Subject: Welding robot arm for our cells

Hello,

We build welding cells for shops that make frames, tanks and pipework. We now want our own six-axis arc welding robot arm to put in them. It stands on the cell floor beside the fixture and does MIG/MAG work on steel, two shifts a day. We expect to take 400 a year. It is a mid-priced product: cost matters, but not ahead of service life.

The arm must carry 6 kg, torch included, with the load's centre 100 mm in front of the tool flange and 50 mm off its axis. Reach is 1,454 mm from the base axis to the wrist centre. The base must turn through at least 300°. No axis may be slower than 150°/s, and the last one, which turns the torch, must do 600°/s. The wire should come back to the same place within ±0.1 mm. With feeder, full spool and torch, the whole arm may weigh 185 kg.

The torch is air-cooled, 350 A at 60% duty. Its cable is 22 mm thick and must not bend tighter than a 60 mm radius. Our clamps stand close to the seam, and anything that hangs near the torch gets caught. The robot carries its own wire feeder and a 5 kg spool (ISO 544 S200).

It must fit what we have:
- floor: four M16 bolts on a 270 mm square, two 12 mm dowels 200 by 280 mm apart
- torch mount: six M4 on a 72 mm circle, a 44 mm spigot, and a 4 mm pin on the same circle
- cabinet: six 200 V servo drives, two cables with size 10B heavy-duty plugs, a welding lead and a 6 mm gas hose

Protection is IP54. If the controller ever drives the base, shoulder or elbow past its end at full speed, the arm must stop itself without wrecking its main structure.

Regards,
Cell engineering

---

**What the shoulder has to hold**

I start with the reach, because it sets every load. The shoulder axis stands 170 mm in front of the base axis, the upper arm is 610 mm long, and the forearm is 654 mm long with its axis 163 mm above the elbow. Stretched out, that gives 170 + 610 + √(654² + 163²) = 1,454 mm. The 163 mm lets the forearm's axis pass over the elbow drive: the elbow barrel has a radius of 75 mm and the forearm's housing 62 mm.

The worst static case is the arm stretched level. The payload alone then puts 6 × 9.81 × 1.46 = 86 N m on J2. With links, drives and feeder I estimate about 410 N m, to be confirmed when the links are weighed. The J2 reducer is rated at 412 N m and peaks at 1,029, so by that estimate the arm only just holds on the rating, and it accelerates on the peak. There is nothing to spare, and that decides where the welding gear goes.

The full spool weighs 5.3 kg. At the elbow it would add 5.3 × 9.81 × 0.61 = 32 N m, which J2 doesn't have, so it hangs on the turret. The feeder costs about 20 N m at the elbow, but I accept that. On the turret it would have to push wire through a torch cable that crosses two more moving joints.

The same sum chooses the materials. Base, turret and upper arm are iron. The castings beyond the elbow joint are A356 aluminium, because mass there has the longest lever. The upper arm stays in ductile iron because it holds the stop pins. Strength is no problem at its waist: a tube 106 × 66 mm with walls of about 7 mm has a section modulus near 60,000 mm³, so J2's whole peak torque gives about 17 MPa.

**A clear way for the torch cable**

The torch cable could loop outside the forearm to the torch. At a 60 mm radius such a loop stands some 140 mm off the arm, just where the clamps are. So the cable runs inside, straight along the J4 axis, through an open fork and a 44 mm bore in the wrist.

That sizes J4 from the inside out. The cable lies in a stainless liner of 26.9 mm. Four 4 mm motor leads lie round it, which needs 34.9 mm, so the guide tube has a 36 mm bore and a 40 mm outside. The strain wave reducer has a 41 mm bore. Its motor lies beside the axis and drives it by belt.

Both wrist motors sit back in the forearm and drive by belts down the two prongs. J5 has a strain wave unit at the fork. J6 goes on through a bevel pair on the J5 axis and a spur pair whose wheel is the hollow output. J5's motion therefore turns J6 as well, and the controller must take that out.

J1 needs a free centre too. Its motor stands off the axis and drives a hollow cycloidal reducer through 22 and 74 teeth, and seven leads and the gas hose rise through a 36 mm tube. A motor on the axis would save a gear pair but push the harness outside. J2 and J3 carry no cable on their axes, so there the motor sits straight behind the reducer.

**Axis by axis**

J1 lifts nothing. I estimate 54 kg m² stretched, so its 1,225 N m peak reaches 169°/s in about 0.13 s. Through 109.5:1 that asks 11.2 N m of a motor rated at 4.8, a short overload. J2's peak through 121:1 asks 8.5 N m of a 6.4 N m motor. J3 carries 6 × 9.81 × 0.85 = 50 N m of payload, and I estimate 70 more for elbow, forearm and wrist, against 167 rated.

At the wrist the load's centre lies 168 mm from J5 and 50 mm off the torch axis. J4 and J5 see 6 × 9.81 × 0.175 = 10 N m, against 26 and 22 rated; J6 sees 3 N m against 11. At full speed every motor passes the 3,000 rpm of its rating. Held to that, J2 would do only 149°/s and J6 560, so all are ordered for a top speed of 4,500 rpm. J4 and J6 need the most, up to 4,120 rpm: J4 at 301°/s through 80:1 turns its motor at 4,010, and J6 at 743°/s through 32.1:1 at 3,980, to which J5's motion adds up to 140. Each joint's motor has a holding brake and an absolute encoder. The J1 to J5 reducers carry their joints on their own main bearings, helped at J5 by a ball bearing in the near prong; J6 runs in a bolted crossed roller bearing.

**Stopping an overrun**

I estimate 236 J in the turning arm at J1. A rigid stop that gave 2 mm would see 118 kN on average, and the casting would pay for it. So J1 and J2 each have a soft mild steel pin that bends and is then replaced. A 22 mm bar has a plastic section of 22³/6 = 1,775 mm³, which at 235 MPa makes 417 N m. At J1 the post's top lies 32 mm below the pin's socket, so the pin folds at 13 kN. The drive at peak pushes with only 1,225/0.162 = 7.6 kN and can't fold it.

At J2 the lever is 23 mm and the pin folds at 18 kN, against 13 kN from drive and weight together. A strong bar hardens further in so tight a bend and may reach 45 kN. On the block's 33 × 25 mm root, 26 mm below, that is about 260 MPa, and a soft ductile iron such as EN-GJS-400-15 yields at 250. So turret and upper arm are cast in EN-GJS-500-7, which yields at 320. J3 brings only 28 J, which a polyurethane sleeve with a 10 mm wall takes on a hardened pin. By estimate it still passes 28 kN to the elbow housing's stops, which puts up to 160 MPa in them. Sand-cast A356 yields at about 165 in the T6 temper and well below that untreated, and no temper is called up yet. So T6 must be specified and the stops made thicker before release.

**Making 400 a year**

The links are hollow, curved and full of seats. Welding them would need jigs and stress relief for each, and die-casting tools don't pay at 400. They are sand cast round cores, with 1.5° of draft on most faces and 3 mm of stock on machined ones. The J2 and J3 motor and reducer seats are cut from one bored shaft way, so that the sun gear runs true. The links' deep covers are cast too, and the spool's is spun. Plates and brackets are laser cut, with one fold at most. Gears are hobbed and hardened. Motors, reducers, bearings, belts, bevel gears, feeder and torch are bought.

**Leads and current**

At 60% duty, 350 A heats like 350 × √0.6 = 271 A. I use one unbroken 50 mm² silicone lead, 13 mm thick, from the base socket to the feeder. I estimate 120 °C where it lies free, so it climbs outside the upper arm, and its neighbours in the base have hot-rated sheaths. Out there it can burn whoever teaches the arm or changes the spool, so a lead that is safe to touch is a need I still miss. Before release its open run must get a cover that keeps hands off it, lets air through and bends with it at shoulder and elbow. The model doesn't have this cover. Its width, its hold at gland, saddles and feeder, and its room beside the moving arm have to be worked out. How warm the cover gets, and the lead inside it, is to be tested. The other leads that go beyond the shoulder run inside the upper arm. At J1 and J4 they have free loops to take the twist.

**Building and servicing**

The turret is built with its reducer, lowered over the guide tube and bolted from below. J1 motor, J2 drive, upper arm, elbow and forearm follow. The wrist is built on the bench and set in the fork. The harness is then drawn through and its plugs pinned on; feeder, spool holder and torch come last. Belts are tensioned by sliding motor plates under removable covers. The encoder batteries come out at the rear on a small cover with two screws, while the robot stays bolted down.

**Check against the brief**

- Payload: the wrist axes have margin. J2 is at about 410 of 412 N m by estimate, so this is to be tested. If the weighed links bring it over 412, J2 needs a larger reducer or the arm lighter castings.
- Reach: met, 1,454 mm.
- Base turn: met, 334°.
- Speed: met, with motors ordered for 4,500 rpm; the slowest axis does 169°/s and the last 743°/s.
- Repeatability: to be tested, and the target most at risk. The J6 gears have about 10 minutes of play, which 63 mm off the axis is ±0.09 mm at the contact tip. That play stays out of the result only while the torch loads the gears the same way. Where the load reverses, 0.01 mm is left for the other five axes, so the J6 gears must be set closer or spring-loaded.
- Mass: about 165 kg by estimate, to be weighed.
- Torch current: to be tested, with the lead's temperature under its cover.
- Welding lead safe to touch: missed, until that cover is worked out.
- Cable radius: I estimate 66 mm with the wrist fully down; to be tested. The cable twists with J4 and J6, whose full turns together would put 400° into its 730 mm, or 550° a metre. So the controller keeps their sum within 210° either way, or 290° a metre, and the cable remains a wearing part.
- Nothing hanging near the torch: met with the wrist near straight. Turned far down or up, the cable bows out of the open fork, on the side away from the torch, so those poses are to be tested among the clamps. The wire conduit, the welding lead and short runs of the harness loop outside too, but no further forward than the elbow housing.
- Spool, feeder, floor, torch and cabinet connections: met. The arm carries its feeder and a 5 kg S200 spool. The foot has four 18 mm holes on a 270 mm square and two 12 mm dowel holes 200 by 280 mm apart. The tool flange has six M4 and a 4 mm pin on 72 mm, round a 44 mm bore. The panel has two 10B connectors, a welding socket and a 6 mm gas fitting.
- IP54: to be tested.
- Overrun: to be tested, once the elbow housing is specified in T6 and its J3 stops are thicker. After a J2 hit the corners of the block's root may yield a little, so block, bore and reducer must be inspected.
- Service life at two shifts a day: not shown. The lives of reducers, J6 gears and belts must be worked out from a typical welding cycle, J2's first.
- Price: not costed.

design.py (build123d, millimetres) builds the pieces and their assembly, and ends with product, the parts list, where each made piece names the folder of its shop programs. Its other words: bodies: what moves as one, the first standing still; joins: how the copies of a body hold; joints: a tree, each at 0 in the pose drawn; holds_by: the pair that keeps a setting, or hand, or load; flexible: thin and springy; couples: gears, screws, belts and cables; springs: their two ends; cables: drawn only; order: each copy with the way it comes from, and how far; show: about six seconds of the product at work; stands: false if it is held, hung or bolted down; mounted: what a wall, door or bench holds; yearly: how many are made in a year; spec: the ratings, loads, sizes and flows of such a product; drives: what moves each axis; tools: tool points with their payload; unit: two parts of one bought reducer or screw. Part 1 of 6:

FILE: design.py
"""Six-axis hollow-wrist arc welding robot, 6 kg, 1454 mm reach, with spool holder, wire feeder and torch."""

import math
from bisect import bisect
from functools import cache
from itertools import accumulate
from typing import NamedTuple

from build123d import *


# ---------------------------------------------------------------- axes and links
J2_OUT, J2_HIGH = 170, 385
ARM_LENGTH = 610
J4_OFFSET = 163
FOREARM_LENGTH = 654
ARM_LEAN, FOREARM_RISE, WRIST_DROP = 10, 20, 51

# Base and turret are drawn upright. The other links lie with X along the link and Z toward the upper arm's side, the near side.
GROUND = Location()
SIDE = Location(Plane.XZ)
SHOULDER = SIDE * Pos(J2_OUT, J2_HIGH)
ARM = SHOULDER * Rot(Z=90 + ARM_LEAN)
ARM_TOP = ARM * Pos(ARM_LENGTH, 0)
ELBOW = ARM_TOP * Rot(Z=FOREARM_RISE - 90 - ARM_LEAN)
FOREARM = ELBOW * Pos(0, J4_OFFSET)
FORK = FOREARM * Pos(FOREARM_LENGTH, 0)
WRIST = FORK * Rot(Z=-WRIST_DROP)
FRONT, REAR, TOP, FAR, UNDER = Rot(Y=90), Rot(Y=-90), Rot(X=-90), Rot(Y=180), Rot(X=180)  # z looks that way

DRAFT, STOCK, LEAD = 1.5, 3, 0.6  # castings: draft, machining stock, lead-in of seats
SLIP = 0.04  # what a made spigot is under its seat
H7_SLIP = 0.02  # what an H7 seat is over a bought ring, pin or spigot; seats too wide for the boring head get a spring pass and are gauged
PILOT_SLIP = 0.12  # what a wide seat that centres no sun gear is over a bought spigot
TIGHT = 0.005  # a bearing's ring on its seat, a side: k5 and N7
O_RING_CORD, O_RING_GROOVE, TUBE_RING_CORD, TUBE_RING_STEP = 2.65, (3.6, 2.1), 2, (3, 1.55)  # ISO 3601: cord, and groove's width and depth; squeezed 21 and 22%
PITCH = {3: 0.5, 4: 0.7, 5: 0.8, 6: 1, 8: 1.25, 10: 1.5, 12: 1.75}
CLEARANCE = {3: 3.4, 4: 4.5, 5: 5.5, 6: 6.6, 8: 9, 10: 11, 12: 13.5}
COUNTERBORE = {3: 6.5, 4: 8, 5: 10, 6: 11, 8: 15, 10: 18}
CAP_HEAD = {3: (5.5, 2.5), 4: (7, 3), 5: (8.5, 4), 6: (10, 5), 8: (13, 6), 10: (16, 8), 12: (18, 10)}  # ISO 4762: head, key
BUTTON_HEAD = {3: (5.7, 1.65, 2), 4: (7.6, 2.2, 2.5), 5: (9.5, 2.75, 3), 6: (10.5, 3.3, 4)}  # ISO 7380: head, height, key
UP = (Align.CENTER, Align.CENTER, Align.MIN)
DOWN = (Align.CENTER, Align.CENTER, Align.MAX)


class Screws(NamedTuple):
    """A set of screws: their heads bear on the plane `at`, and their threads begin `grip` under it."""
    name: str
    at: Location
    spots: list
    d: int
    length: int
    grip: float
    standard: str = "ISO4762"

    def places(self, piece=GROUND, below=0):
        return [piece.inverse() * self.at * Pos(x, y, -below) for x, y in self.spots]


class Dowels(NamedTuple):
    """Diamond pins that clock a reducer: the round half of each is pressed into the link under the plane `at`."""
    name: str
    at: Location
    spots: list
    d: int
    length: int

    def places(self, piece=GROUND):
        return [piece.inverse() * self.at * Pos(x, y) for x, y in self.spots]


class Cut(NamedTuple):
    """A machined face or seat: its floor is the plane `at`; `shape` is a diameter or an outline; a seat has a lead-in."""
    name: str
    at: Location
    shape: object
    depth: float
    lead: float = 0


class Servo(NamedTuple):
    """A housed AC servo motor with holding brake and absolute encoder."""
    frame: int
    flange: int
    spigot: int
    pcd: int
    screw: int
    stator: int
    brake: int
    encoder: int
    shaft: int
    reach: int
    key: int
    watts: int
    torque: float
    grams: int


class Cycloid(NamedTuple):
    """A two-stage cycloidal reducer with its own main bearings; heights count from the flange's seat toward the output."""
    flange: int
    thick: int
    spigot: int
    deep: int
    nose: int
    nose_end: int
    output: int
    face: int
    bore: int
    ratio: float
    rated: int
    peak: int
    grams: int


def polar(r, angle):
    return r * math.cos(math.radians(angle)), r * math.sin(math.radians(angle))


def circle_of(pcd, count, start=0):
    return [polar(pcd / 2, start + 360 * k / count) for k in range(count)]


def corners(x, y):
    return [(x, y), (-x, y), (-x, -y), (x, -y)]


def oblong(x0, y0, x1, y1, r):
    return [(x0 + r, y0 + r, r), (x1 - r, y0 + r, r), (x1 - r, y1 - r, r), (x0 + r, y1 - r, r)]


def zero_mark(name, at, angle, r0, r1, deep):
    """A groove 2 wide in the face `at`, which runs out from its axis."""
    return Cut(name, at * Rot(Z=angle) * Pos(Z=-deep), [(r0, 0, 1), (r1, 0, 1)], deep + 1)


def belt_span(teeth, small, large, pitch):
    """Centre distance of two pulleys in a belt of so many teeth."""
    r1, r2, span = small * pitch / math.tau, large * pitch / math.tau, teeth * pitch / 2
    for _ in range(20):
        a = math.asin((r2 - r1) / span)
        span = (teeth * pitch - r1 * (math.pi - 2 * a) - r2 * (math.pi + 2 * a)) / (2 * math.cos(a))
    return span


def pulley_places(belt, span, small, large, pitch):
    """Where the two pulleys stand with a groove on x, so that the belt's teeth lie in them."""
    a = math.asin((small - large) * pitch / math.tau / span)
    return belt * Rot(Z=90 - math.degrees(a)), belt * Pos(span, 0) * Rot(Z=90 - math.degrees(a) + 360 * span * math.cos(a) / (large * pitch))


# ---------------------------------------------------------------- motors and reducers
J1_SERVO = Servo(100, 10, 95, 115, 8, 85, 33, 22, 16, 24, 5, 1500, 4.8, 5600)
J2_SERVO = Servo(130, 12, 110, 145, 8, 98, 38, 27, 22, 45, 6, 2000, 6.4, 8400)
J3_SERVO = Servo(80, 8, 70, 90, 6, 77, 33, 22, 19, 35, 6, 750, 2.4, 3100)
J4_SERVO = Servo(60, 7, 50, 70, 5, 53, 28, 17, 14, 26, 5, 200, 0.64, 1300)
WRIST_SERVO = Servo(40, 5, 30, 46, 4, 55, 28, 17, 8, 25, 2, 150, 0.48, 700)
MOTOR_SPIGOT, MOTOR_SHOULDER, SOCKET_HIGH = 3, 5, 4
J1_GEAR = Cycloid(222, 22, 182, 20, 190, 40, 176, 46, 62, 32.54, 490, 1225, 14600)
J2_GEAR = Cycloid(190, 22, 160, 20, 160, 48, 135, 56, 37, 121, 412, 1029, 9300)
J3_GEAR = Cycloid(145, 20, 120, 19, 124, 40, 105, 46, 32, 121, 167, 412, 4700)

# ---------------------------------------------------------------- base
DRUM_R, DRUM_H, DRUM_ROOM_R = 143, 152, 138
FOOT_H, BASE_PARTING, DRUM_DRAFT, BASE_BLEND = 18, 8, 1.1, 4
FLOOR_BOLTS, FLOOR_BOLT_D = corners(135, 135), 18  # M16 floor bolts on a 270 square
FLOOR_DOWELS, FLOOR_DOWEL_D = [(100, -140), (-100, 140)], 12  # 12 H7, 200 by 280 apart
FOOT_SIDE = [(135, 139, 16), (110, 145, 10), (88, 159, -12), (-88, 159, -12), (-110, 145, 10), (-135, 139, 16)]
FOOT = FOOT_SIDE + [(-x, -y, r) for x, y, r in FOOT_SIDE]
BOX_BACK, BOX_H, BOX_WALL = -225, 112, 7
BOX_SIDE = [(-90, 80, 20), (-138, 112, -12), (-171, 121, 9), (BOX_BACK + 4, 123, 8)]
BOX = BOX_SIDE + [(x, -y, r) for x, y, r in BOX_SIDE[::-1]]
POST, BOX_PAD, CLAMPING_LUG_TOP = oblong(-166, -21, -138, 21, 4), oblong(-184, -8, -172, 8, 2), DRUM_H + 6  # the post is the J1 stop
DECK_UNDER, DECK_TOP, CELLAR_R = 28, 42, 124
DECK_VENTS, DECK_DRAINS, DRAIN_D = circle_of(222, 3), circle_of(222, 4, 45), 6.6
J1_TUBE_D, J1_TUBE_BORE, J1_TUBE_FLANGE, J1_TUBE_TOP, TUBE_FLANGE_T = 40, 36, 72, 140, 3
WELD_LEAD = 13
# Leads through J1: diameter, place across the harness clamp, place in the guide tube. The welding lead touches none of the others
LEADS = {"J1 motor": (8, -32, (-8, -10)), "J2 motor": (8, -23, (1, -13)), "arm motors": (10, -13, (-1, -3)), "J1 encoder": (5, -4.5, (-13, -3)), "J2 encoder": (5, 1.5, (9, -8)),
         "arm signals": (8, 9, (-10, 5)), "welding": (WELD_LEAD, 22, (8, 7)), "gas": (6, 34, (-5, 13))}
EARTH_AT, EARTH_TAIL, BUSH_OVER = Pos(-40, -66, DECK_UNDER) * FAR, 16, 0.25
HARNESS_CLAMP, HARNESS_CLAMP_SIZE, HARNESS_PAD = Pos(-102, 0, DECK_UNDER), (10, 93, 16), oblong(-110, -50, -94, 50, 5)
CABLE_WAY_D, GUIDE_BORE, GUIDE_T, GUIDE_FOOT = 44, 35, 6, 141  # a smooth guide at each end of the tube, in which the leads slide
J1_GREASE_WAY, J1_GREASE_R, GREASE_WAY_D, PORT_RING = Rot(Z=60) * Pos(DRUM_R + 2, 0, 35) * FRONT, 66, 7, 9  # from the drum's far side to a port under the J1 carrier
J1_GREASE_PORT, J1_GREASE_WAY_L = Rot(Z=60) * Pos(J1_GREASE_R, 0, DECK_TOP), DRUM_R + 5 - J1_GREASE_R
FLOOR_PLATE_D, FLOOR_PLATE_T, FLOOR_PLATE_SEAT = 276, 2, 5
FLOOR_DRAINS = circle_of(222, 4, 45)  # what gets past the turret's skirt leaves by these and the gutter
PANEL_W, PANEL_H, PANEL_T, PANEL_MID = 254, 100, 4, 60
PANEL = Pos(BOX_BACK, 0, PANEL_MID) * Rot(Z=-90) * Rot(X=90)  # x toward the near side, y up, z out of the box
POWER_PLUG, SIGNAL_PLUG, WELD_PLUG, GAS_PLUG = (84, 0), (22, 0), (-41, -22), (-70, -24)  # places across
PLUG_CUTOUT, PLUG_HOLES, GAS_PLUG_D = (35, 65), corners(16, 41.5), 12  # heavy-duty connector size 10B
WELD_PLUG_D, WELD_PLUG_FLAT, WELD_STUD_D, WELD_STUD_L, WELD_COLLAR_T = 24, 11, 12, 32, 8  # the insulator's spigot and its flat; the stud and collar behind the plate
LOCKNUT_T, LUG_T, LUG_BARREL, LUG_BARREL_L = 4, 3, 14, 20  # crimp lugs for 50 mm2: palm and barrel
SOCKET_LUG_OFFSET, SOCKET_LUG_DIP, SOCKET_WASHER, SOCKET_LUG_NUT = 22, 15, (12.2, 21, 2.5), (WELD_STUD_D, 18, 10.8)  # the lug is clamped between two brass nuts
SOCKET_LUG_AT = PANEL * Pos(*WELD_PLUG, -WELD_COLLAR_T - LOCKNUT_T) * FAR * Rot(Z=180 + SOCKET_LUG_DIP)
BOARD_AT, BOARD_W, BOARD_H, BOARD_T, BOARD_HOLES, STANDOFF_L = (-62, 19), 90, 38, 1.6, corners(41, 15), 12
BATTERY_WINDOW, BATTERY_LAP, BATTERY_EAR, BATTERY_COVER_T = (BOARD_W + 2, BOARD_H + 2), 4, 51.5, 2.5  # the board comes out with its cover, on a slack lead, while the robot stands
BATTERY_COVER_AT = PANEL * Pos(*BOARD_AT, PANEL_T)
BOARD_CORNER, BOARD_PLUG, CELL_X, CELL_Y = 2, -30, -18.5, 8.9
HOLDER_PEGS, HOLDER_PEG_D = [(2.75, 6), (49.23, -6)], 2.64  # Keystone 2460 holder for an AA cell, from its plus pin
BOARD = BATTERY_COVER_AT * Pos(Z=BATTERY_COVER_T - STANDOFF_L) * FAR
BASE_SOLE = Cut("sole", UNDER, oblong(-160, -162, 160, 162, 20), STOCK + 1)
BASE_PLATE_SEAT = Cut("floor plate recess", Pos(Z=FLOOR_PLATE_SEAT) * UNDER, FLOOR_PLATE_D + 2, FLOOR_PLATE_SEAT)
BASE_BOLT_FACE = Cut("face under the reducer bolts", Pos(Z=DECK_UNDER) * UNDER, 176, STOCK + 1)
BASE_RIM = Cut("rim", Pos(Z=DRUM_H), 340, CLAMPING_LUG_TOP - DRUM_H + 1)
BASE_GUTTER = Cut("gutter", Pos(Z=FLOOR_PLATE_SEAT - FLOOR_PLATE_T) * UNDER, oblong(-6, -160, 6, -128, 4.5), FLOOR_PLATE_SEAT)
BASE_CLAMP_FACE = Cut("harness clamp face", Pos(Z=DECK_UNDER) * UNDER, oblong(-112, -52, -91, 52, 7.5), STOCK + 1)
BASE_PORT_SEAT = Cut("grease port O-ring seat", J1_GREASE_PORT * Pos(Z=-TUBE_RING_STEP[1]), PORT_RING + 2 * TUBE_RING_CORD, TUBE_RING_STEP[1])
BASE_DECK = Cut("deck", Pos(Z=DECK_TOP + 4), 200, STOCK + 1)
BASE_GEAR_SEAT = Cut("J1 reducer seat", Pos(Z=DECK_TOP), J1_GEAR.output + PILOT_SLIP, 4, LEAD)
BASE_TUBE_SEAT = Cut("guide tube seat", Pos(Z=DECK_TOP - TUBE_FLANGE_T), J1_TUBE_FLANGE, TUBE_FLANGE_T, LEAD)
BASE_CABLE_WAY = Cut("cable way", Pos(Z=DECK_UNDER - STOCK - 1), CABLE_WAY_D, 16)
BASE_SPOT_FACES = [Cut("floor bolt face", Pos(x, y, FOOT_H - 2.5), 36, 4) for x, y in FLOOR_BOLTS]
BASE_PANEL_FACE = Cut("connector face", PANEL, oblong(-145, -66, 145, 66, 12), STOCK + 2)

# ---------------------------------------------------------------- turret and J1
TURRET_FOOT, TURRET_WALL = DRUM_H + 1, 8
# rows: height, nose, rear, half widths, fullness, parting
BOWL = [(120, -141, 141, -141, 141, 2, 0), (TURRET_FOOT, -143, 143, -143, 143, 2, 0), (171, -146, 146, -146, 146, 2, 0), (198, -168, 151, -149, 149, 2, 0), (230, -192, 153, -151, 151, 2, 0),
        (262, -188, 153, -151, 151, 2, 0), (285, -176, 140, -140, 140, 2, 0), (301, -160, 110, -112, 112, 2, 0), (309, -146, 60, -70, 70, 2, 0), (312, -135, 0, -22, 22, 2, 0)]
BOWL_ROOM = [(146, -127, 127, -127, 127, 2, 0), (171, -136, 136, -137, 137, 2, 0), (198, -156, 143, -141, 141, 2, 0), (230, -182, 145, -143, 143, 2, 0),
             (262, -180, 145, -143, 143, 2, 0), (283, -168, 131, -131, 131, 2, 0), (296, -152, 100, -102, 102, 2, 0), (302, -140, 50, -60, 60, 2, 0)]
UPRIGHT = Plane((0, 0, 0), x_dir=(0, 0, 1), z_dir=(0, -1, 0))
FACET = Plane((5, -146, 172), z_dir=(1, -3, 1))  # the flat on the near cheek
CHEEK_DISH, DISH_DEEP = [(12, 184, 8), (62, 306, 130), (162, 222, 7), (130, 264, 9), (50, 330, -92), (-6, 226, 8)], 4
RIM_HIGH, RIM_SLOPE, HUMP_BACK = 248, 5.5, 70
RIM = Pos(0, 0, RIM_HIGH) * Rot(Y=-RIM_SLOPE)
SILL_BACK, SILL_T = HUMP_BACK - 9, 9  # a wall shuts the hump, and the dust cover's front edge seals on its sill
EAR_NEAR, EAR_FAR, EAR_R = 28, -30, 96
EAR = [(124, 181, 22), (22, 383, 243), (J2_OUT, J2_HIGH, EAR_R), (92, 380, 20), (92, 200, 20)]
EAR_ROOM = [(118, 204, 18), (150, 222, 18), (196, 268, 12), (104, 272, 14)]
EAR_HORN = oblong(64, 386, 100, 438, 4)
SWING_R, SWING = 98, [(192, 232, 20), (262, 190, 20), (280, 320, 10), (150, 304, 10)]  # where the upper arm passes the cheek
# The J2 stop blocks are low, and each has a tail along the line of the blow, so that the pin bends and the block stays sound
J2_STOPS, J2_STOP_TAILS, STOP_TOP, J2_STOP_BLEND = (196, 284), (1, -1), 54, 4
J2_STOP_ROOT, J2_STOP_HEAD, J2_STOP_WEB = oblong(SWING_R - 1, -10.5, 123, 24, 4), oblong(SWING_R + 1, -9, 121, 9, 3), oblong(EAR_R - 10, -9, SWING_R + 8, 21, 2)
ZERO_LUG = [(-164, TURRET_FOOT - 1, 2), (-141, TURRET_FOOT - 1, 2), (-141, 176, 2), (-164, 167, 2)]  # it stands over the base's post
J1_LEAD_CLAMP, J1_LEAD_CLAMP_SIZE, J1_LEAD_SLOTS = Pos(-96, 34, BOWL_ROOM[0][0]) * Rot(Z=90) * UNDER, (10, 35, 11), [(8, -3.5), (5, 5)]  # holds the J1 motor's leads to the turret's floor
# The J1 stop pin is mild steel: it bends at 13 to 20 kN and takes up the 236 J of a full-speed overrun in 7 degrees, with 95 MPa in the post. A bent pin is renewed.
STRIKER_R, STRIKER_D, STRIKER_FOOT, STRIKER_MOUTH, STRIKER_DEEP = 162, 22, 135, 184, 30
STRIKER_WALL, STRIKER_BOSS_HALF, STRIKER_SCREW = 8, 22, (6, 8, 3)  # a set screw holds it
STRIKER_AT = Pos(STRIKER_R, 0, STRIKER_MOUTH) * UNDER
STRIKER_SCREW_AT = Pos(STRIKER_R + STRIKER_D / 2 + STRIKER_WALL, 0, STRIKER_MOUTH + 8) * FRONT
STRIKER_BOSS = oblong(146, STRIKER_MOUTH - STOCK, STRIKER_SCREW_AT.position.X, STRIKER_MOUTH + STRIKER_DEEP, 3)
GLAND_FACE, GLAND_PLATE_T = 153, 3
GLAND_PLATE = [(-102, 178, 6), (-12, 178, 6), (-11, 186, 6), (-32, 231, 6), (-102, 231, 6)]
GLAND_SPOTS, THIN_GLAND, THICK_GLAND = [(-102, 178), (-12, 181), (-32, 231), (-102, 231)], (-84, 204), (-43, 204)
GLAND_WINDOW = [(*THIN_GLAND, 20), (*THICK_GLAND, 21)]
SPOOL_PAD, SPOOL_PAD_FACE = oblong(-46, 182, 42, 232, 8), -160
J2_LEAD_HOLE, J2_LEAD_HOLE_D, J2_LEAD_FACE = (100, 256), 25, -130
SKIRT_R, SKIRT_FOOT, RING_R, RING_FLAT = 135, 129, 118, 111  # the flats are for the vise
J1_SEAT = DECK_TOP + J1_GEAR.face
J1_UNIT = Pos(Z=J1_SEAT) * UNDER
J1_MODULE, J1_PINION_TEETH, J1_WHEEL_TEETH, J1_BACKLASH = 1.5, 22, 74, 0.1
J1_CENTRES = J1_MODULE * (J1_PINION_TEETH + J1_WHEEL_TEETH) / 2
J1_WHEEL_FOOT, J1_WHEEL_T, J1_WHEEL_BORE, J1_SLEEVE_D = 112, 14, 43, 72
J1_CEILING, J1_MOTOR_FACE = 130, 143
J1_MOTOR_AXIS = Rot(Z=360 / J1_WHEEL_TEETH) * Pos(0, J1_CENTRES)  # one tooth behind the far side
J1_MOTOR = J1_MOTOR_AXIS * Pos(Z=J1_MOTOR_FACE) * FAR
J1_PINION_L, J1_PINION_FACE, J1_PINION_HUB = 27, 17, 26
SEAL_W, J1_SEAL_D, J2_SEAL, J3_SEAL = 7, 52, (35, 52), (30, 47)  # DIN 3760 lip seals
COVER_WALL = 5
COVER_FRONT = HUMP_BACK - 2
# The near shoulder is rounder than the far one, and clears the upper arm while the J2 stop pin bends
# rows in the rim's plane: along, across, bottom, height, fullness (far, near), parting
DUST_COVER = [(-154, -14, 14, -9, 9, 3, 0), (-149, -38, 38, -19, 19, (3.5, 3), 0), (-138, -63, 63, -31, 31, (4, 3), 0), (-115, -95, 95, -45, 45, (4.5, 2.5), 0),
              (-70, -129, 129, -53, 53, (5, 2), 0), (-20, -129, 147, -56, 56, (5, 2), 0), (20, -115, 151, -55, 55, (5, 2.5), 0), (COVER_FRONT, -98, 145, -51, 51, 5, 0)]
DUST_COVER_ROOM = [(-147, -16, 16, -8, 8, 3, 0), (-135, -54, 54, -25, 25, (4, 3), 0), (-113, -88, 88, -40, 40, (4.5, 2.5), 0),
                   (-70, -123, 123, -48, 48, (5, 2), 0), (-20, -124, 142, -51, 51, (5, 2), 0), (20, -109, 146, -50, 50, (5, 2.5), 0), (COVER_FRONT - COVER_WALL, -94, 140, -46, 46, (5, 4.5), 0)]
COVER_DOME_AT, COVER_DOME_R, COVER_DOME_H = (-3, J1_CENTRES), 46, 61  # over the J1 encoder
COVER_SPOTS, COVER_SEAT = [(-136, -46), (-42, -119), (54, -93), (58, 132), (-84, 110), (-136, 46)], 8
RIM_LEDGE, RIM_LEDGE_T = [(*COVER_SPOTS[1], 9), (-70, -122, 4), (-46, -134, 6)], 10  # it carries the cover's wall across the bowl's corner at the facet, so that the seal runs all round
COVER_SCALLOPS = (210, -95, -45, 45, 128, 150)  # the way each screw's recess opens
DUST_COVER_RIM = Cut("rim", RIM * UNDER, oblong(-170, -165, 85, 165, 11), STOCK + 2)
TURRET_SEAT_FACE = Cut("J1 flange face", J1_UNIT, 2 * RING_R + 10, STOCK + 1)
TURRET_SHOULDER = Cut("shoulder over the base's rim", Pos(Z=TURRET_FOOT) * UNDER, 2 * DRUM_R + 20, STOCK + 1)  # outside the skirt; cut with the flange face, it keeps the 1 mm gap within 0.3
TURRET_LUG_FACE = Cut("zero lug face", TURRET_SHOULDER.at, oblong(-178, -24, -SKIRT_R - 3, 24, 11), STOCK + 1)
TURRET_STRIKER_FACE = Cut("stop pin face", STRIKER_AT, oblong(-14, -STRIKER_BOSS_HALF - 10, 30, STRIKER_BOSS_HALF + 10, 11), 14)
TURRET_GEAR_SEAT = Cut("J1 reducer seat", J1_UNIT * Pos(Z=-J1_GEAR.deep - 2), J1_GEAR.spigot + PILOT_SLIP, J1_GEAR.deep + 2, 1)
TURRET_SEAL_SEAT = Cut("guide tube seal seat", Pos(Z=J1_CEILING + SEAL_W) * UNDER, J1_SEAL_D, SEAL_W, LEAD)
TURRET_CEILING = Cut("gear room ceiling", Pos(Z=J1_CEILING) * UNDER, 124, STOCK + 1)
TURRET_TUBE_WAY = Cut("guide tube way", Pos(Z=J1_MOTOR_FACE + STOCK + 1) * UNDER, CABLE_WAY_D, 11)
TURRET_MOTOR_FACE = Cut("J1 motor face", J1_MOTOR_AXIS * Pos(Z=J1_MOTOR_FACE), oblong(-52, -52, 52, 52, 14), 16)
TURRET_MOTOR_SEAT = Cut("J1 motor seat", J1_MOTOR_AXIS * Pos(Z=J1_MOTOR_FACE - 3.5), J1_SERVO.spigot, 3.5, LEAD)
J1_MOTOR_RING = 55  # O-ring under the motor's spigot
TURRET_RING_SEAT = Cut("J1 motor O-ring seat", J1_MOTOR_AXIS * Pos(Z=J1_MOTOR_FACE - MOTOR_SPIGOT - O_RING_GROOVE[1]), J1_MOTOR_RING + 5.5, O_RING_GROOVE[1])
TURRET_PINION_WAY = Cut("pinion way", J1_MOTOR_AXIS * Pos(Z=J1_SEAT + J1_GEAR.deep + 1), 42, 31)
TURRET_RIM = Cut("cover rim", RIM, oblong(-175, -170, HUMP_BACK - 1, 170, 11), STOCK + 1)
TURRET_J2_FACE = Cut("J2 flange face", SHOULDER * Pos(Z=EAR_NEAR), 2 * SWING_R - 2, STOCK + 1)
TURRET_J2_SEAT = Cut("J2 reducer seat", SHOULDER * Pos(Z=EAR_NEAR - J2_GEAR.deep - 1), J2_GEAR.spigot + H7_SLIP, J2_GEAR.deep + 1, 1)
TURRET_J2_MOTOR_FACE = Cut("J2 motor face", SHOULDER * Pos(Z=EAR_FAR) * FAR, 2 * SWING_R - 2, STOCK + 1)
TURRET_J2_MOTOR_SEAT = Cut("J2 motor seat", SHOULDER * Pos(Z=EAR_FAR + 6) * FAR, J2_SERVO.spigot + H7_SLIP, 6, LEAD)
TURRET_J2_SEAL_SEAT = Cut("J2 seal seat", SHOULDER * Pos(Z=EAR_FAR + 7 + SEAL_W) * FAR, J2_SEAL[1], SEAL_W + 1, LEAD)
TURRET_J2_SHAFT_WAY = Cut("J2 shaft way", SHOULDER * Pos(Z=-5) * FAR, 44, 12)  # bored; motor and reducer seats are both cut from it, and run true within 0.03
TURRET_GLAND_FACE = Cut("gland plate face", SIDE * Pos(Z=GLAND_FACE), oblong(-120, 160, 8, 249, 11), STOCK + 1)
TURRET_SPOOL_FACE = Cut("spool bracket face", SIDE * Pos(Z=SPOOL_PAD_FACE) * FAR, oblong(-56, 170, 60, 244, 11), STOCK + 1)
J2_BUSH_AT, J2_BUSH_L, J2_BUSH_LEADS = SIDE * Pos(*J2_LEAD_HOLE, J2_LEAD_FACE), 8, [(4, 0, 8), (-5, 0, 5)]
TURRET_BUSH_SEAT = Cut("J2 lead bush seat", J2_BUSH_AT * Pos(Z=J2_BUSH_L) * FAR, 28, 22)
ZERO_PLATE, ZERO_PLATE_T = [(234, 293, 3), (239, 293, 3), (246, 302, 3), (240, 308, 3), (234, 308, 3)], 1.5
TURRET_ZERO_FACE = Cut("zero plate face", SIDE * Pos(Z=EAR_NEAR), oblong(226, 284, 258, 320, 11), STOCK + 1)
J2_UNIT = SHOULDER * Pos(Z=EAR_NEAR)
J2_MOTOR = SHOULDER * Pos(Z=EAR_FAR) * Rot(Z=-90)

# ---------------------------------------------------------------- upper arm
ARM_SEAT, ARM_PARTING, ARM_WALL, RECESS_FLOOR = EAR_NEAR + J2_GEAR.face, 98, 7, 108  # heights across
ARM_HUB = ARM_SEAT - 4
# rows: along, front edge, rear edge, inner face, outer face, fullness, parting
ARM_ROWS = [(x, y0, y1, ARM_HUB + 2, z1, (5, 4), ARM_PARTING) for x, y0, y1, z1 in
            [(-76, -76, 76, 146), (30, -73, 76, 148), (80, -66, 75, 150), (140, -55, 74, 152), (200, -46, 73, 152), (290, -36, 73, 150), (380, -32, 74, 148),
             (470, -38, 75, 145), (530, -46, 74, 142), (580, -57, 68, 139), (ARM_LENGTH + 63, -62, 64, 136)]]
SHOULDER_R, ARM_TOP_R = 76, 63
SHOULDER_RECESS, ELBOW_RECESS = [(0, 0, 65), (137, 9, 30)], [(491, 23, 30), (ARM_LENGTH, 1, 52)]
CLAMP_L, CLAMP_W, CLAMP_T, CLAMP_FIXING, CLAMP_SADDLE = 76, 53, 5, 8, 24
CLAMP_PLATE = [(u * (CLAMP_L / 2 - r), v * (CLAMP_W / 2 - r), r) for (u, v), r in zip(corners(1, 1), (12, 5, 5, 12))]  # rounder where the recess narrows
LOW_CLAMP, HIGH_CLAMP = ARM * Pos(113, 9, RECESS_FLOOR) * Rot(Z=-2), ARM * Pos(518, 18, RECESS_FLOOR) * Rot(Z=180 - ARM_LEAN)
THICK_LINE, LEAD_BUNDLE, THICK_SADDLE, THIN_SADDLE, SADDLE_T, SADDLE_W = 19, 9, 40, 30, 1.5, 12
ARM_SADDLES = [ARM * Pos(200, 15, 152.5) * Rot(Z=3), ARM * Pos(431, 21, 147) * Rot(Z=-4)]
SADDLE_PAD_TOP, ARM_DRAIN_D = 156, 3.3  # the saddles' pads are cast level, and the tunnel drains under their screws
CLUSTER_SEAT = RECESS_FLOOR - 3
CLUSTER_LARGE = [polar(42, c + a) for c in (0, 120, 240) for a in (-12, 12)]
CLUSTER_SMALL = [polar(54.5, c + a) for c in (0, 120, 240) for a in (-21, -9, 9, 21)]
CLUSTER_ENDS = [polar(51, c + a) for c in (0, 120, 240) for a in (-30, 30)]
ARM_CAP_D, ARM_CAP_H, ARM_KEY_WAY = 58, 4, 22
# The J2 stop pin is mild steel, like J1's. Its pad takes a touch at teaching speed; in a full-speed overrun its neck bends over the block and takes up the blow.
# A bent pin is driven out from under the lower clamp plate, and renewed with its pad.
J2_PIN, J2_PIN_D, J2_PIN_L, J2_PIN_ROOT = (111, 6), 22, 38, 3  # on the inner face: place, neck, length from the face, radius at the neck's root
J2_PIN_SHANK, J2_PIN_PRESS, J2_PIN_COLLAR, J2_PIN_COLLAR_T, J2_PIN_DEEP = 28, 0.05, 32, 2, RECESS_FLOOR - ARM_HUB - 0.5  # pressed in up to its collar
PAD_D, PAD_L, PAD_GRIP = 28, 18, 0.4
J2_PIN_AT = ARM * Pos(*J2_PIN, ARM_HUB) * UNDER
STOP_PIN, STOP_PIN_D, STOP_PIN_L, STOP_PIN_DEEP, J3_PAD_D = (ARM_LENGTH - 91.5, 9), 16, 36, 18, 36  # the padded pin of J3 on the inner face
STOP_PIN_HOLE = STOP_PIN_D - 0.02  # reamed under size, so that an m6 pin is always tight
STOP_PIN_AT = ARM * Pos(*STOP_PIN, ARM_HUB) * UNDER
PLUG_D, PLUG_L, PLUG_DEEP = 8, 8, 28  # DIN 906 M8 x 1 grease plugs
ARM_INNER_FACES = [Cut("inner face", ARM * Pos(Z=ARM_HUB) * UNDER, oblong(x0, -80, x1, 80, 11), STOCK + 1) for x0, x1 in ((-80, 134), (ARM_LENGTH - 112, ARM_LENGTH + 66))]
ARM_J2_SEAT = Cut("J2 output seat", ARM * Pos(Z=ARM_SEAT) * UNDER, J2_GEAR.output + PILOT_SLIP, ARM_SEAT - ARM_HUB, LEAD)
ARM_J3_SEAT = Cut("J3 output seat", ARM_TOP * Pos(Z=ARM_SEAT) * UNDER, J3_GEAR.output + PILOT_SLIP, ARM_SEAT - ARM_HUB, LEAD)
ARM_PIN_SEAT = Cut("J2 stop pin seat", J2_PIN_AT * Pos(Z=ARM_HUB - RECESS_FLOOR - STOCK), J2_PIN_SHANK, RECESS_FLOOR + STOCK - ARM_HUB, LEAD)  # bored through
J2_PLUG_X, J3_PLUG_X = -44, 40
# Each output face has an O-ring round its grease way; at J2 the screws pass through the arm, so they stay outside it
J2_RING_RECESS, J3_RING, J3_RING_GROOVE = [(0, 0, 25), (J2_PLUG_X, 0, 10)], 92.5, (95, 4)
ARM_GREASE_WAYS = [Cut("grease way", at * Pos(Z=ARM_SEAT + O_RING_GROOVE[1]) * UNDER, shape, O_RING_GROOVE[1]) for at, shape in ((ARM, J2_RING_RECESS), (ARM_TOP, [(0, 0, 7.5), (J3_PLUG_X - 3.5, 0, 7.5)]))]
ARM_CLUSTER_FACES = [Cut("screw cluster", ARM * Pos(*p, CLUSTER_SEAT), d, 4) for spots, d in ((CLUSTER_LARGE, 32), (CLUSTER_SMALL, 18), (CLUSTER_ENDS, 16)) for p in spots]
ARM_CLAMP_FACES = [Cut("clamp plate face", at, [(x, y, r + (1 if r > 7 else 2.5)) for x, y, r in CLAMP_PLATE], STOCK + 1) for at in (LOW_CLAMP, HIGH_CLAMP)]
ARM_SADDLE_FACES = [Cut("saddle face", at, [(0, -THIN_SADDLE / 2, 9), (0, THIN_SADDLE / 2, 9)], 10) for at in ARM_SADDLES]
ARM_CAP_SEAT = Cut("cap seat", ARM_TOP * Pos(Z=RECESS_FLOOR - 6), 47, 6, LEAD)
ARM_CAP_FACE = Cut("cap face", ARM_TOP * Pos(Z=RECESS_FLOOR), ARM_CAP_D + 3, STOCK + 1)
ARM_EARTH_AT, ARM_EARTH_WALL = ARM * Pos(161, 9, 92), 10  # under the harness, in the tunnel's mouth
ARM_EARTH_FACE = Cut("earth face", ARM_EARTH_AT, 11, RECESS_FLOOR - 91)

# ---------------------------------------------------------------- elbow housing and J4
BARREL_NEAR, BARREL_FAR, BARREL_R, NECK_HALF = ARM_SEAT - J3_GEAR.face, -30, 75, 31
J3_UNIT = ELBOW * Pos(Z=BARREL_NEAR)
J3_MOTOR = ELBOW * Pos(Z=BARREL_FAR) * Rot(Z=40)
NECK = [(0, 0, 69), (238, 33, -70), (224, 118, 12), (100, 125, 18), (74, 97, -13), (52, 142, -60), (-8, 22, 64)]
NECK_DISH = [(92, 22, 8), (176, 98, 8), (108, 98, 8), (72, 62, 8)]
NECK_ROOM = [(100, 46, 18), (160, 122, 24), (122, 122, 18)]
J3_LEAD_HOLE, J3_LEAD_HOLE_D = (102, 50), 20
BRACKET_LUG, BRACKET_PAD_TOP = oblong(-91, -13, -56, 59, 5), 90
BRACKET_PADS = [oblong(x - 8, 70, x + 8, BRACKET_PAD_TOP + 2, 2) for x in (-8, 21)]
# The J3 pad's 10 mm wall takes up the 28 J of a full-speed overrun, with the drive still pushing, at 28 kN; each stop is buttressed along the line of the blow and bears it at 160 MPa or less.
# Lugs on the barrel: angle, foot and head. The first is met just past the lower end of the range, the second bears the zero mark.
J3_LUGS = [(3, [(76, -6, 6), (91, -3, 6), (*polar(87, 22), 6), (*polar(76, 23), 6)], [(76, -8, 3), (92.5, -5, 3), (90, 4, 3), (76, 9, 3)]),
           (50, [(*polar(74, -11), 4), (*polar(80, -11), 4), (90, 2, 6), (76, 3, 6)], [(76, -5, 3), (84, -6, 3), (90.5, 3, 3), (76, 4, 3)])]
J3_TOP_STOP = (0, [(-13, 72, 4), (28, 62, 4), (35, 82, 5), (-12.5, 86, 4)], [(-13, 76, 3), (8, 76, 3), (4, 85, 3), (-12.5, 86, 3)])  # the rear bracket pad is drawn out to meet the pin just past the upper end
J3_STOP_TOP, J3_STOP_INSIDE = ARM_HUB - 3, BARREL_R + 3.5
NECK_BOSS = [(149, 81, 16), (163, 90, 13), (150, 112, 16)]
HOUSING_BACK, HOUSING_FRONT, HOUSING_R = 70, 238, 62
HOUSING = [(0, 0, HOUSING_R), (120, -37, 21), (120, 37, 21)]  # along the axis; the lobe for the J4 motor is on the far side
HOUSING_RIM, REAR_COVER_T, REAR_COVER_INSET = 13, 4, 2.5
J4_AXIS = FOREARM * FRONT  # z along the forearm, x toward the far side
J4_WALL_BACK, J4_WALL_FRONT, J4_SEAT = 123, 135, 216
J4_FLANGE_D, J4_FLANGE_T, J4_BODY_D, J4_BODY_BACK, J4_OUTPUT_D, J4_FACE, J4_BORE, J4_RATIO = 110, 10, 88, 192, 78, 241, 41, 50  # large-bore strain wave unit, size 25
J4_INPUT_D, J4_INPUT_END, J4_INPUT_GAP = 68, 185, 0.5
# The J4 bearing lies between a shoulder and a snap ring, and takes the wave generator's thrust both ways.
J4_BEARING, J4_SHOULDER_D, J4_SEAT_WALL = (50, 65, 7), 62, 12  # 6810
J4_BEARING_AT, J4_CLIP_T, J4_CLIP_GROOVE = J4_WALL_BACK, 2, (47, 2.15)  # DIN 471 50 x 2
J4_RING_AT, J4_RING_W, J4_RING_T, J4_RING_GROOVE = J4_BEARING_AT + J4_BEARING[2], 2.3, 1.5, (66.2, 1.6)  # snap ring SB 65
J4_BELT_TEETH, J4_SMALL, J4_LARGE, J4_PITCH, BELT_W = 64, 20, 32, 5, 9  # HTD 5M
J4_SPAN = belt_span(J4_BELT_TEETH, J4_SMALL, J4_LARGE, J4_PITCH)
J4_BELT = FOREARM * Pos(J4_WALL_BACK, 0, -J4_SPAN) * REAR  # on the motor's flange, x toward the driven pulley
J4_MOTOR = J4_BELT * Rot(Z=90)
J4_STATOR = J4_MOTOR * Rot(Z=90)  # its sockets face the hatch
HATCH, HATCH_OPENING, HATCH_FACE, HATCH_T = oblong(146, -36, 234, 36, 8), oblong(157, -23, 227, 23, 8), -150, 2  # in the lobe's far side
HATCH_AT = FOREARM * Pos(Z=HATCH_FACE) * UNDER
J4_ROTOR, J4_DRIVEN = pulley_places(J4_BELT, J4_SPAN, J4_SMALL, J4_LARGE, J4_PITCH)
J4_SHAFT = J4_DRIVEN * Pos(Z=J4_WALL_BACK) * UNDER
MOTOR_PLATE_T, PULLEY_GAP, PULLEY_HUB, PULLEY_RIM, PULLEY_FACE = 5, 6, 6, 1.2, 10.3
BELT_HIGH = PULLEY_GAP + PULLEY_HUB + PULLEY_RIM + PULLEY_FACE / 2  # the belt's middle above the motor's flange
GROOVES = {3: (2, 1.28, 0.38), 5: (3.3, 2.16, 0.57)}  # HTD pulleys by pitch: groove width, depth, pitch line above the tips
J4_SHAFT_END, J4_SHAFT_TEETH, J4_SHAFT_FLANGE_T = 99, 11, 5
J4_TUBE_D, J4_TUBE_BORE, J4_TUBE_FLANGE, J4_TUBE_BACK, LANE_R = 40, 36, 50, 91, 15.7
GUARD_R, GUARD_BACK, GUARD_FRONT, GUARD_T = 39, 88, J4_SHAFT_END - 1, 3  # on the tube's end; it keeps the wrist leads off the pulley and the belt
GUARD_PITCH, GUARD_THREAD_L, GUARD_PIN_HOLES, GUARD_PIN_D = 1, GUARD_FRONT - J4_TUBE_BACK, circle_of(62, 2), 4  # M40 x 1, screwed home by a pin spanner with thread locker
SIDE_COVER, SIDE_FACE, SIDE_COVER_H, SIDE_RIM = [(160, 135, 47), (175, 177, 35), (142, 172, 40), (128, 140, 26)], 98, 24, 13
SIDE_COVER_SPOTS = [(134, 204), (174, 205), (203, 172), (198, 123), (158, 95), (112, 130), (109, 173)]
SPOUT_END, SPOUT_D, SPOUT_L, SPOUT_HIGH = (121, 92), 35, 52, 15
SPOUT = ELBOW * Pos(*SPOUT_END, SIDE_FACE + SPOUT_HIGH) * Rot(Z=-FOREARM_RISE) * Rot(X=90)  # z points out of the spout
SPOUT_GLAND, SPOUT_GLAND_L, SPOUT_SEAL_D, SPOUT_SEAL_L = (25, 1.5), 8, 23.5, 12  # a sunk gland grips and seals the harness
REAR_GLAND_PAD, REAR_GLAND_FACE, REAR_GLAND_DEEP = oblong(97, 160, 134, 209, 5), 100, 35
REAR_GLANDS = [ELBOW * Pos(REAR_GLAND_FACE, y, 76) * REAR for y in (173, 196)]
TOP_BOSSES, TOP_BOSS_HIGH = (134, 189), 237
TOP_THREADS, TOP_THREAD, TOP_THREAD_DEEP = [ELBOW * Pos(x, TOP_BOSS_HIGH, z) * TOP for x in TOP_BOSSES for z in (6, 32)], 6, 12  # for the user's own gear
# The robot is lifted by one DIN 580 M12 eye bolt (340 kg) in the J4 bearing's wall, with J2 at +14 and J3 at -34: the eye then stands upright, 760 over the centre of mass.
LIFTING_EYE, EYE_THREAD, EYE_DEEP, EYE_SEAT_D = FOREARM * Pos(128, HOUSING_R - 4, -34) * TOP, 12, 24, 36
ELBOW_J3_FACE = Cut("J3 flange face", J3_UNIT, 2 * BARREL_R + 5, STOCK + 1)
ELBOW_LUG_FACE = Cut("bracket face", J3_UNIT, oblong(-102, -24, -45, 70, 11), STOCK + 1)

ELBOW_J3_SEAT = Cut("J3 reducer seat", J3_UNIT * Pos(Z=-J3_GEAR.deep - 1), J3_GEAR.spigot + H7_SLIP, J3_GEAR.deep + 1, 1)
ELBOW_SIDE_FACE = Cut("side cover face", ELBOW * Pos(Z=SIDE_FACE), oblong(94, 80, 218, 220, 11), STOCK + 1)
ELBOW_MOTOR_FACE = Cut("J3 motor face", ELBOW * Pos(Z=BARREL_FAR) * FAR, 2 * BARREL_R + 5, STOCK + 1)
ELBOW_MOTOR_SEAT = Cut("J3 motor seat", ELBOW * Pos(Z=BARREL_FAR + 4) * FAR, J3_SERVO.spigot, 4, LEAD)
ELBOW_SEAL_SEAT = Cut("J3 seal seat", ELBOW * Pos(Z=BARREL_FAR + 6 + SEAL_W) * FAR, J3_SEAL[1], SEAL_W + 2, LEAD)
ELBOW_SHAFT_WAY = Cut("J3 shaft way", ELBOW * Pos(Z=-9) * FAR, 38, 9)  # bored; motor and reducer seats are both cut from it, and run true within 0.03
ELBOW_HATCH_FACE = Cut("hatch face", HATCH_AT, oblong(136, -46, 244, 46, 11), STOCK + 1)
J3_BUSH_AT, J3_BUSH_L, J3_BUSH_LEADS = ELBOW * Pos(*J3_LEAD_HOLE, 2 - NECK_HALF), 6, [(-4, 0, 6), (4, 0, 4)]
ELBOW_BUSH_SEAT = Cut("J3 lead bush seat", J3_BUSH_AT * Pos(Z=J3_BUSH_L) * FAR, 23, J3_BUSH_L + 1)
LEAD_SADDLE, WRIST_LEAD, WRIST_LANES, TORCH_CABLE = FOREARM * Pos(128, 0, 40), 4, (50, 100, 260, 310), 22
COIL_AT, COIL_OUTER, COIL_PITCH, COIL_STEP = 80, 44, 12, 60  # the wrist leads are coiled round the liner behind the guard
ELBOW_FRONT_FACE = Cut("front face", J4_AXIS * Pos(Z=HOUSING_FRONT), 2 * HOUSING_R + 16, STOCK + 2)
ELBOW_J4_FLANGE_ROOM = Cut("J4 flange room", J4_AXIS * Pos(Z=J4_SEAT), J4_FLANGE_D + 1, HOUSING_FRONT - J4_SEAT)
ELBOW_J4_SEAT = Cut("J4 reducer seat", J4_AXIS * Pos(Z=J4_SEAT - 16), J4_BODY_D, 16, LEAD)
ELBOW_BEARING_SEAT = Cut("J4 input bearing seat", J4_AXIS * Pos(Z=J4_BEARING_AT), J4_BEARING[1] + H7_SLIP, J4_WALL_FRONT - J4_BEARING_AT, LEAD)
ELBOW_PULLEY_WAY = Cut("J4 pulley shaft way", J4_AXIS * Pos(Z=J4_BEARING_AT - STOCK - 1), J4_SHOULDER_D, STOCK + 1)
ELBOW_RING_GROOVE = Cut("snap ring groove", J4_AXIS * Pos(Z=J4_RING_AT), *J4_RING_GROOVE)
ELBOW_BACK_FACE = Cut("rear face", FOREARM * Pos(HOUSING_BACK, 0) * REAR, oblong(-150, -66, 70, 70, 11), STOCK + 1)
ELBOW_LEDGE = Cut("J4 motor plate face", FOREARM * Pos(J4_WALL_BACK, 0, -J4_SPAN) * REAR, oblong(-33, -45, 35, 45, 9), STOCK + 1)
ELBOW_GLAND_FACE = Cut("gland face", REAR_GLANDS[0], oblong(-12.5, -16, 22, 40, 9), STOCK + 3)
ELBOW_EYE_SEAT = Cut("eye bolt seat", LIFTING_EYE, EYE_SEAT_D, STOCK + 2)
ELBOW_PAD_FACE = Cut("bracket pad face", ELBOW * Pos(0, BRACKET_PAD_TOP) * TOP, oblong(-26, -40, 38, 40, 11), STOCK + 1)

# ---------------------------------------------------------------- forearm
ROOT_BACK, ROOT_INNER, FOREARM_HALF, CHANNEL_HALF = HOUSING_FRONT + 1, 253, 68, 56
FORK_R = 45
FOREARM_COVER = [(280, -8, 28), (445, -821, -800), (520, -321, -300), (FOREARM_LENGTH, 0, FORK_R), (385, -1235, 1300), (286, 31, 31)]
FOREARM_BODY = [(280, -8, 30), (445, -821, -799), (520, -321, -299), (FOREARM_LENGTH, 0, FORK_R + 1), (440, -935, 1000), (360, -1334, 1400), (287, 32, 33)]
FOREARM_ROOT = [(ROOT_BACK - STOCK, -61, 62, -61, 61, 2, 0), (256, -58, 66, -62, 62, 2, 0), (280, -48, 69, -63, 63, 2.2, 0), (310, -31, 67, -62, 62, 2.4, 0), (345, -18, 60, -56, 56, 2.4, 0)]
CHANNEL = [(300, -80, 12), (720, -80, 12), (720, 90, 12), (552, 90, 12), (530, 63, -10), (400, -1141, 1200), (300, 43, 12)]
PLUG_ROOM = oblong(268, -30, 340, 53, 16)
# A cast step, floor and front wall shut the wrist motors in; their room opens only into the two covered belt rooms
STEP_BACK, STEP_FRONT, FLOOR_UNDER, FLOOR_TOP, BULKHEAD_BACK, LINER_SEAT = 281, 290, -22, -17, 433, 446
PARTITION = [(STEP_BACK + 2, -70, 2), (STEP_FRONT - 1, -70, 1), (STEP_FRONT + 1, FLOOR_UNDER - 1, -1), (LINER_SEAT - 4, FLOOR_UNDER + 2, 2), (LINER_SEAT - 4, 70, 2), (BULKHEAD_BACK + 2, 70, 2),
             (BULKHEAD_BACK - 6, FLOOR_TOP + 6, -6), (STEP_BACK + 3, FLOOR_TOP - 3, 3)]
BULKHEAD_WINDOW, LINER_PAD = oblong(-33.5, FLOOR_TOP, 33.5, 34, 4), oblong(-45, FLOOR_UNDER, 45, 43, 4)  # the driver's way to the J4 output screws
# The torch cable lies free in a smooth tube, which turns with the forearm and parts it from the leads and motors
LINER_D, LINER_WALL, LINER_BACK, LINER_FRONT, LINER_PLATE_T, LINER_BUSH = 26.9, 1, 57, 457, 2.5, (31, 5, 3)  # the end bushes: diameter, seat, lip
LINER_PLATE_AT = J4_AXIS * Pos(Z=LINER_SEAT)
BRIDGE_BOSS = oblong(513, 56, 536, 73, 2)
CABLE_TROUGH, TROUGH_HALF = [(503, 42, 9), (553, 42, 9), (553, 64, 9)], 16  # the roof ends at the boss and rises under it, where the torch cable bows with J5 turned down
COVER_H, COVER_BOSS_R, COVER_SINK = 31, 4.5, 6
FOREARM_COVER_SPOTS = [(270, 52), (360, 60), (455, 58), (551, 49), (637, 39), (692, -12), (620, -31), (550, -18), (457, -16), (363, -20), (270, -29)]
J5_BODY_D, J5_FLANGE_D, J5_FLANGE_T, J5_OUTPUT_D, J5_FACE, J5_RATIO = 58, 70, 5, 52, -34, 80  # strain wave unit, size 17
WRIST_PITCH, MOTOR_HIGH = 3, 35  # HTD 3M
J5_BELT_TEETH, J5_SMALL, J5_LARGE = 204, 24, 30
J6_BELT_TEETH, J6_SMALL, J6_LARGE = 252, 16, 60
J5_SPAN, J6_SPAN = belt_span(J5_BELT_TEETH, J5_SMALL, J5_LARGE, WRIST_PITCH), belt_span(J6_BELT_TEETH, J6_SMALL, J6_LARGE, WRIST_PITCH)
J5_SLANT, J6_SLANT = math.degrees(math.asin(MOTOR_HIGH / J5_SPAN)), math.degrees(math.asin(MOTOR_HIGH / J6_SPAN))
NEAR_PRONG, FAR_PRONG = FORK * Pos(Z=FOREARM_HALF), FORK * Pos(Z=-FOREARM_HALF) * FAR
J6_MOTOR = NEAR_PRONG * Pos(-math.sqrt(J6_SPAN**2 - MOTOR_HIGH**2), MOTOR_HIGH) * Rot(Z=180)
J5_MOTOR = FAR_PRONG * Pos(math.sqrt(J5_SPAN**2 - MOTOR_HIGH**2), MOTOR_HIGH) * Rot(Z=180)
J6_BELT, J5_BELT = J6_MOTOR * Rot(Z=180 - J6_SLANT), J5_MOTOR * Rot(Z=J5_SLANT)
J6_ROTOR, J6_DRIVEN = pulley_places(J6_BELT, J6_SPAN, J6_SMALL, J6_LARGE, WRIST_PITCH)
J5_ROTOR, J5_DRIVEN = pulley_places(J5_BELT, J5_SPAN, J5_SMALL, J5_LARGE, WRIST_PITCH)
WRIST_PLATE_SPOTS, PLATE_SLIDE = [(35, 0), (-31, 11), (-31, -11)], 2
FOREARM_SIDES = [Cut("side face", FOREARM * Pos(Z=side * FOREARM_HALF) * turn, oblong(240, -78, 714, 78, 11), STOCK + 1) for side, turn in ((1, GROUND), (-1, UNDER))]
FOREARM_BORES = [Cut("J5 seat", at * Pos(Z=CHANNEL_HALF - FOREARM_HALF - 1), J5_BODY_D, FOREARM_HALF - CHANNEL_HALF + 1, LEAD) for at in (NEAR_PRONG, FAR_PRONG)]
FOREARM_WINDOWS = [Cut("motor window", at * Pos(Z=CHANNEL_HALF - FOREARM_HALF - 1), oblong(-23, -21, 28, 21, 4.5), FOREARM_HALF - CHANNEL_HALF + 1) for at in (J6_MOTOR, J5_MOTOR)]
# Across from each motor's flange, a finger's way to its two plugs
FOREARM_PLUG_WINDOWS = [Cut("plug window", FOREARM * Pos(Z=CHANNEL_HALF - 1), oblong(385, 14, 428, 52, 4.5), FOREARM_HALF - CHANNEL_HALF + 1),
                        Cut("plug window", FOREARM * Pos(Z=1 - CHANNEL_HALF) * UNDER, oblong(296, -52, 342, -14, 4.5), FOREARM_HALF - CHANNEL_HALF + 1)]
FOREARM_LINER_FACE = Cut("liner plate face", LINER_PLATE_AT, LINER_PAD, STOCK + 1)
FOREARM_ROOT_FACE = Cut("root face", FOREARM * Pos(ROOT_BACK, 0) * REAR, 140, STOCK + 2)
FOREARM_J4_SEAT = Cut("J4 output seat", FOREARM * Pos(J4_FACE, 0) * REAR, J4_OUTPUT_D, J4_FACE - ROOT_BACK, LEAD)
FOREARM_TUBE_SEAT = Cut("guide tube seat", FOREARM * Pos(J4_FACE + TUBE_FLANGE_T, 0) * REAR, J4_TUBE_FLANGE, TUBE_FLANGE_T, LEAD)
FOREARM_CABLE_WAY = Cut("cable way", FOREARM * Pos(ROOT_INNER + STOCK + 1, 0) * REAR, CABLE_WAY_D, 14)
FOREARM_BOLT_FACE = Cut("face under the J4 screws", J4_AXIS * Pos(Z=ROOT_INNER), 73, STOCK + 1)

# ---------------------------------------------------------------- wrist and J6
WRIST_R, WRIST_BACK, WRIST_FACE, WRIST_GAP, WRIST_BORE = 41, 26, 49, 22, 44  # 44 clear through J6
CHEEK_R, SHIM_T, TRUNNION_FOOT = 28, 0.5, 54
NEAR_CHEEK, FAR_CHEEK = [(0, 0, CHEEK_R + 1), (44, -12, 8), (44, 12, 8)], [(0, 0, CHEEK_R + 1), (36, -14, 8), (36, 14, 8)]
J6_AXIS = WRIST * FRONT  # z along the torch, x toward the far side
# At 11 and 20 Nm the flanks bear 860 and 1160 MPa in the spur pair, 890 and 1200 in the bevel pair.
J6_MODULE, J6_PINION_TEETH, J6_WHEEL_TEETH, J6_SHIFT = 0.8, 14, 80, 0.5
BEVEL_MODULE, BEVEL_PINION_TEETH, BEVEL_WHEEL_TEETH, BEVEL_FACE, BEVEL_HUB = 1, 16, 24, 5, 12
# The spur pair's backlash leaves 0.11 between the centres, against 0.08 of run-out, hardening and boring errors; the bevels are shimmed. In all 10 minutes at the flange, 0.09 each way at the wire.
J6_BACKLASH, BEVEL_BACKLASH, J6_PILOT_SLIP = 0.04, 0.01, 0.01  # off each gear, and off the wheel's ground pilot
J6_CENTRES = J6_MODULE * (J6_PINION_TEETH + J6_WHEEL_TEETH) / 2
LAY_AXIS = WRIST * Pos(Z=J6_CENTRES) * FRONT  # the short shaft; its origin is the apex of the bevel pair
# Each J6 shaft runs in a needle bearing at its pinion (1.1 kN at peak, of 5.3) and is located by a ball bearing (0.7 kN, of 1.4).
NEEDLE_BEARING_BORE = 10  # shaft diameter, inside the needles
NEEDLE_BEARING_OD = 14  # outside diameter, once pressed in
NEEDLE_BEARING_L = 10
NEEDLE_BEARING_NEEDLE = 1.5  # needle diameter
NEEDLE_BEARING_N = 18  # needles
NEEDLE_BEARING_WALL = 0.5  # cup wall
SMALL_BEARING, FORK_BEARING = (8, 22, 7), (30, 42, 7)  # 608 and 6806, and the HK1010 above
WAVE_WASHER, WAVE_HIGH = (35, 41.6, 0.5), 2  # 4 high when free; 75 N on the fork bearing's outer ring, which floats
LAY_BEARING, LAY_NEEDLE, LAY_TIP, CLIP_T, CLIP_GROOVE = 17, 25, 7, 1, (23, 1.1)  # DIN 472 22 x 1
J6_GEAR_BACK, J6_GEAR_T, J6_SEAL, J6_SEAL_AT = 35.5, 11, (50, 58, 4), 30
LAY_SHOULDER, LAY_END, BEVEL_ROOM_END = LAY_BEARING + SMALL_BEARING[2], J6_GEAR_BACK + J6_GEAR_T, LAY_BEARING - 3
J5_SEAL = (28, 35, 4)  # lip seal in the bearing carrier, behind the wave washer; it keeps water out of the belt room
J6_BEARING_T, J6_BEARING_BORE, J6_RACE_D, J6_PILOT_D = 12, 47, 63, 67
FLANGE_BACK, FLANGE_FACE, FLANGE_D = WRIST_FACE + J6_BEARING_T, 67.5, 81
END_CAP_D, END_CAP_AT = 26, -24
TRUNNION_D, TRUNNION_T, TRUNNION_PILOT, CARRIER_FOOT, TRUNNION_NEEDLE, TRUNNION_BEARING = 54, 4, 22, 62, 52, 63.5
WRIST_FRONT = Cut("front face", J6_AXIS * Pos(Z=WRIST_FACE), 120, STOCK + 2)
WRIST_GEAR_ROOM = Cut("gear room", J6_AXIS * Pos(Z=J6_GEAR_BACK - 1), J6_PILOT_D, WRIST_FACE - J6_GEAR_BACK + 1, LEAD)
WRIST_SEAL_SEAT = Cut("seal seat", J6_AXIS * Pos(Z=J6_SEAL_AT), J6_SEAL[1], J6_GEAR_BACK - 1 - J6_SEAL_AT, 0.4)
WRIST_CABLE_WAY = Cut("cable way", J6_AXIS * Pos(Z=WRIST_BACK - STOCK - 1), WRIST_BORE + 2, 10)
WRIST_CHANNEL = Cut("cable channel", WRIST * Pos(WRIST_BACK, 0) * REAR, oblong(-WRIST_GAP, -52, WRIST_GAP, 52, 9), 60)
WRIST_CAP_SEAT = Cut("bevel room", LAY_AXIS * Pos(Z=BEVEL_ROOM_END) * UNDER, END_CAP_D, 46)
WRIST_LAY_SEAT = Cut("short shaft bearing seat", LAY_AXIS * Pos(Z=LAY_SHOULDER) * UNDER, SMALL_BEARING[1], LAY_SHOULDER - BEVEL_ROOM_END, 0.4)
WRIST_CLIP_GROOVE = Cut("circlip groove", LAY_AXIS * Pos(Z=LAY_BEARING) * UNDER, *CLIP_GROOVE)
WRIST_PINION_ROOM = Cut("needle bearing seat and pinion room", LAY_AXIS * Pos(Z=LAY_END + 0.5) * UNDER, NEEDLE_BEARING_OD - 4 * TIGHT, LAY_END + 0.5 - LAY_SHOULDER, 0.4)
WRIST_PINION_DRILL = Cut("room under the reamer", WRIST_PINION_ROOM.at * Pos(Z=-0.5), NEEDLE_BEARING_OD - 0.5, 1)
WRIST_NEAR_FACE = Cut("trunnion face", WRIST * Pos(Z=TRUNNION_FOOT - SHIM_T), oblong(-40, -40, 62, 40, 11), STOCK + 2)
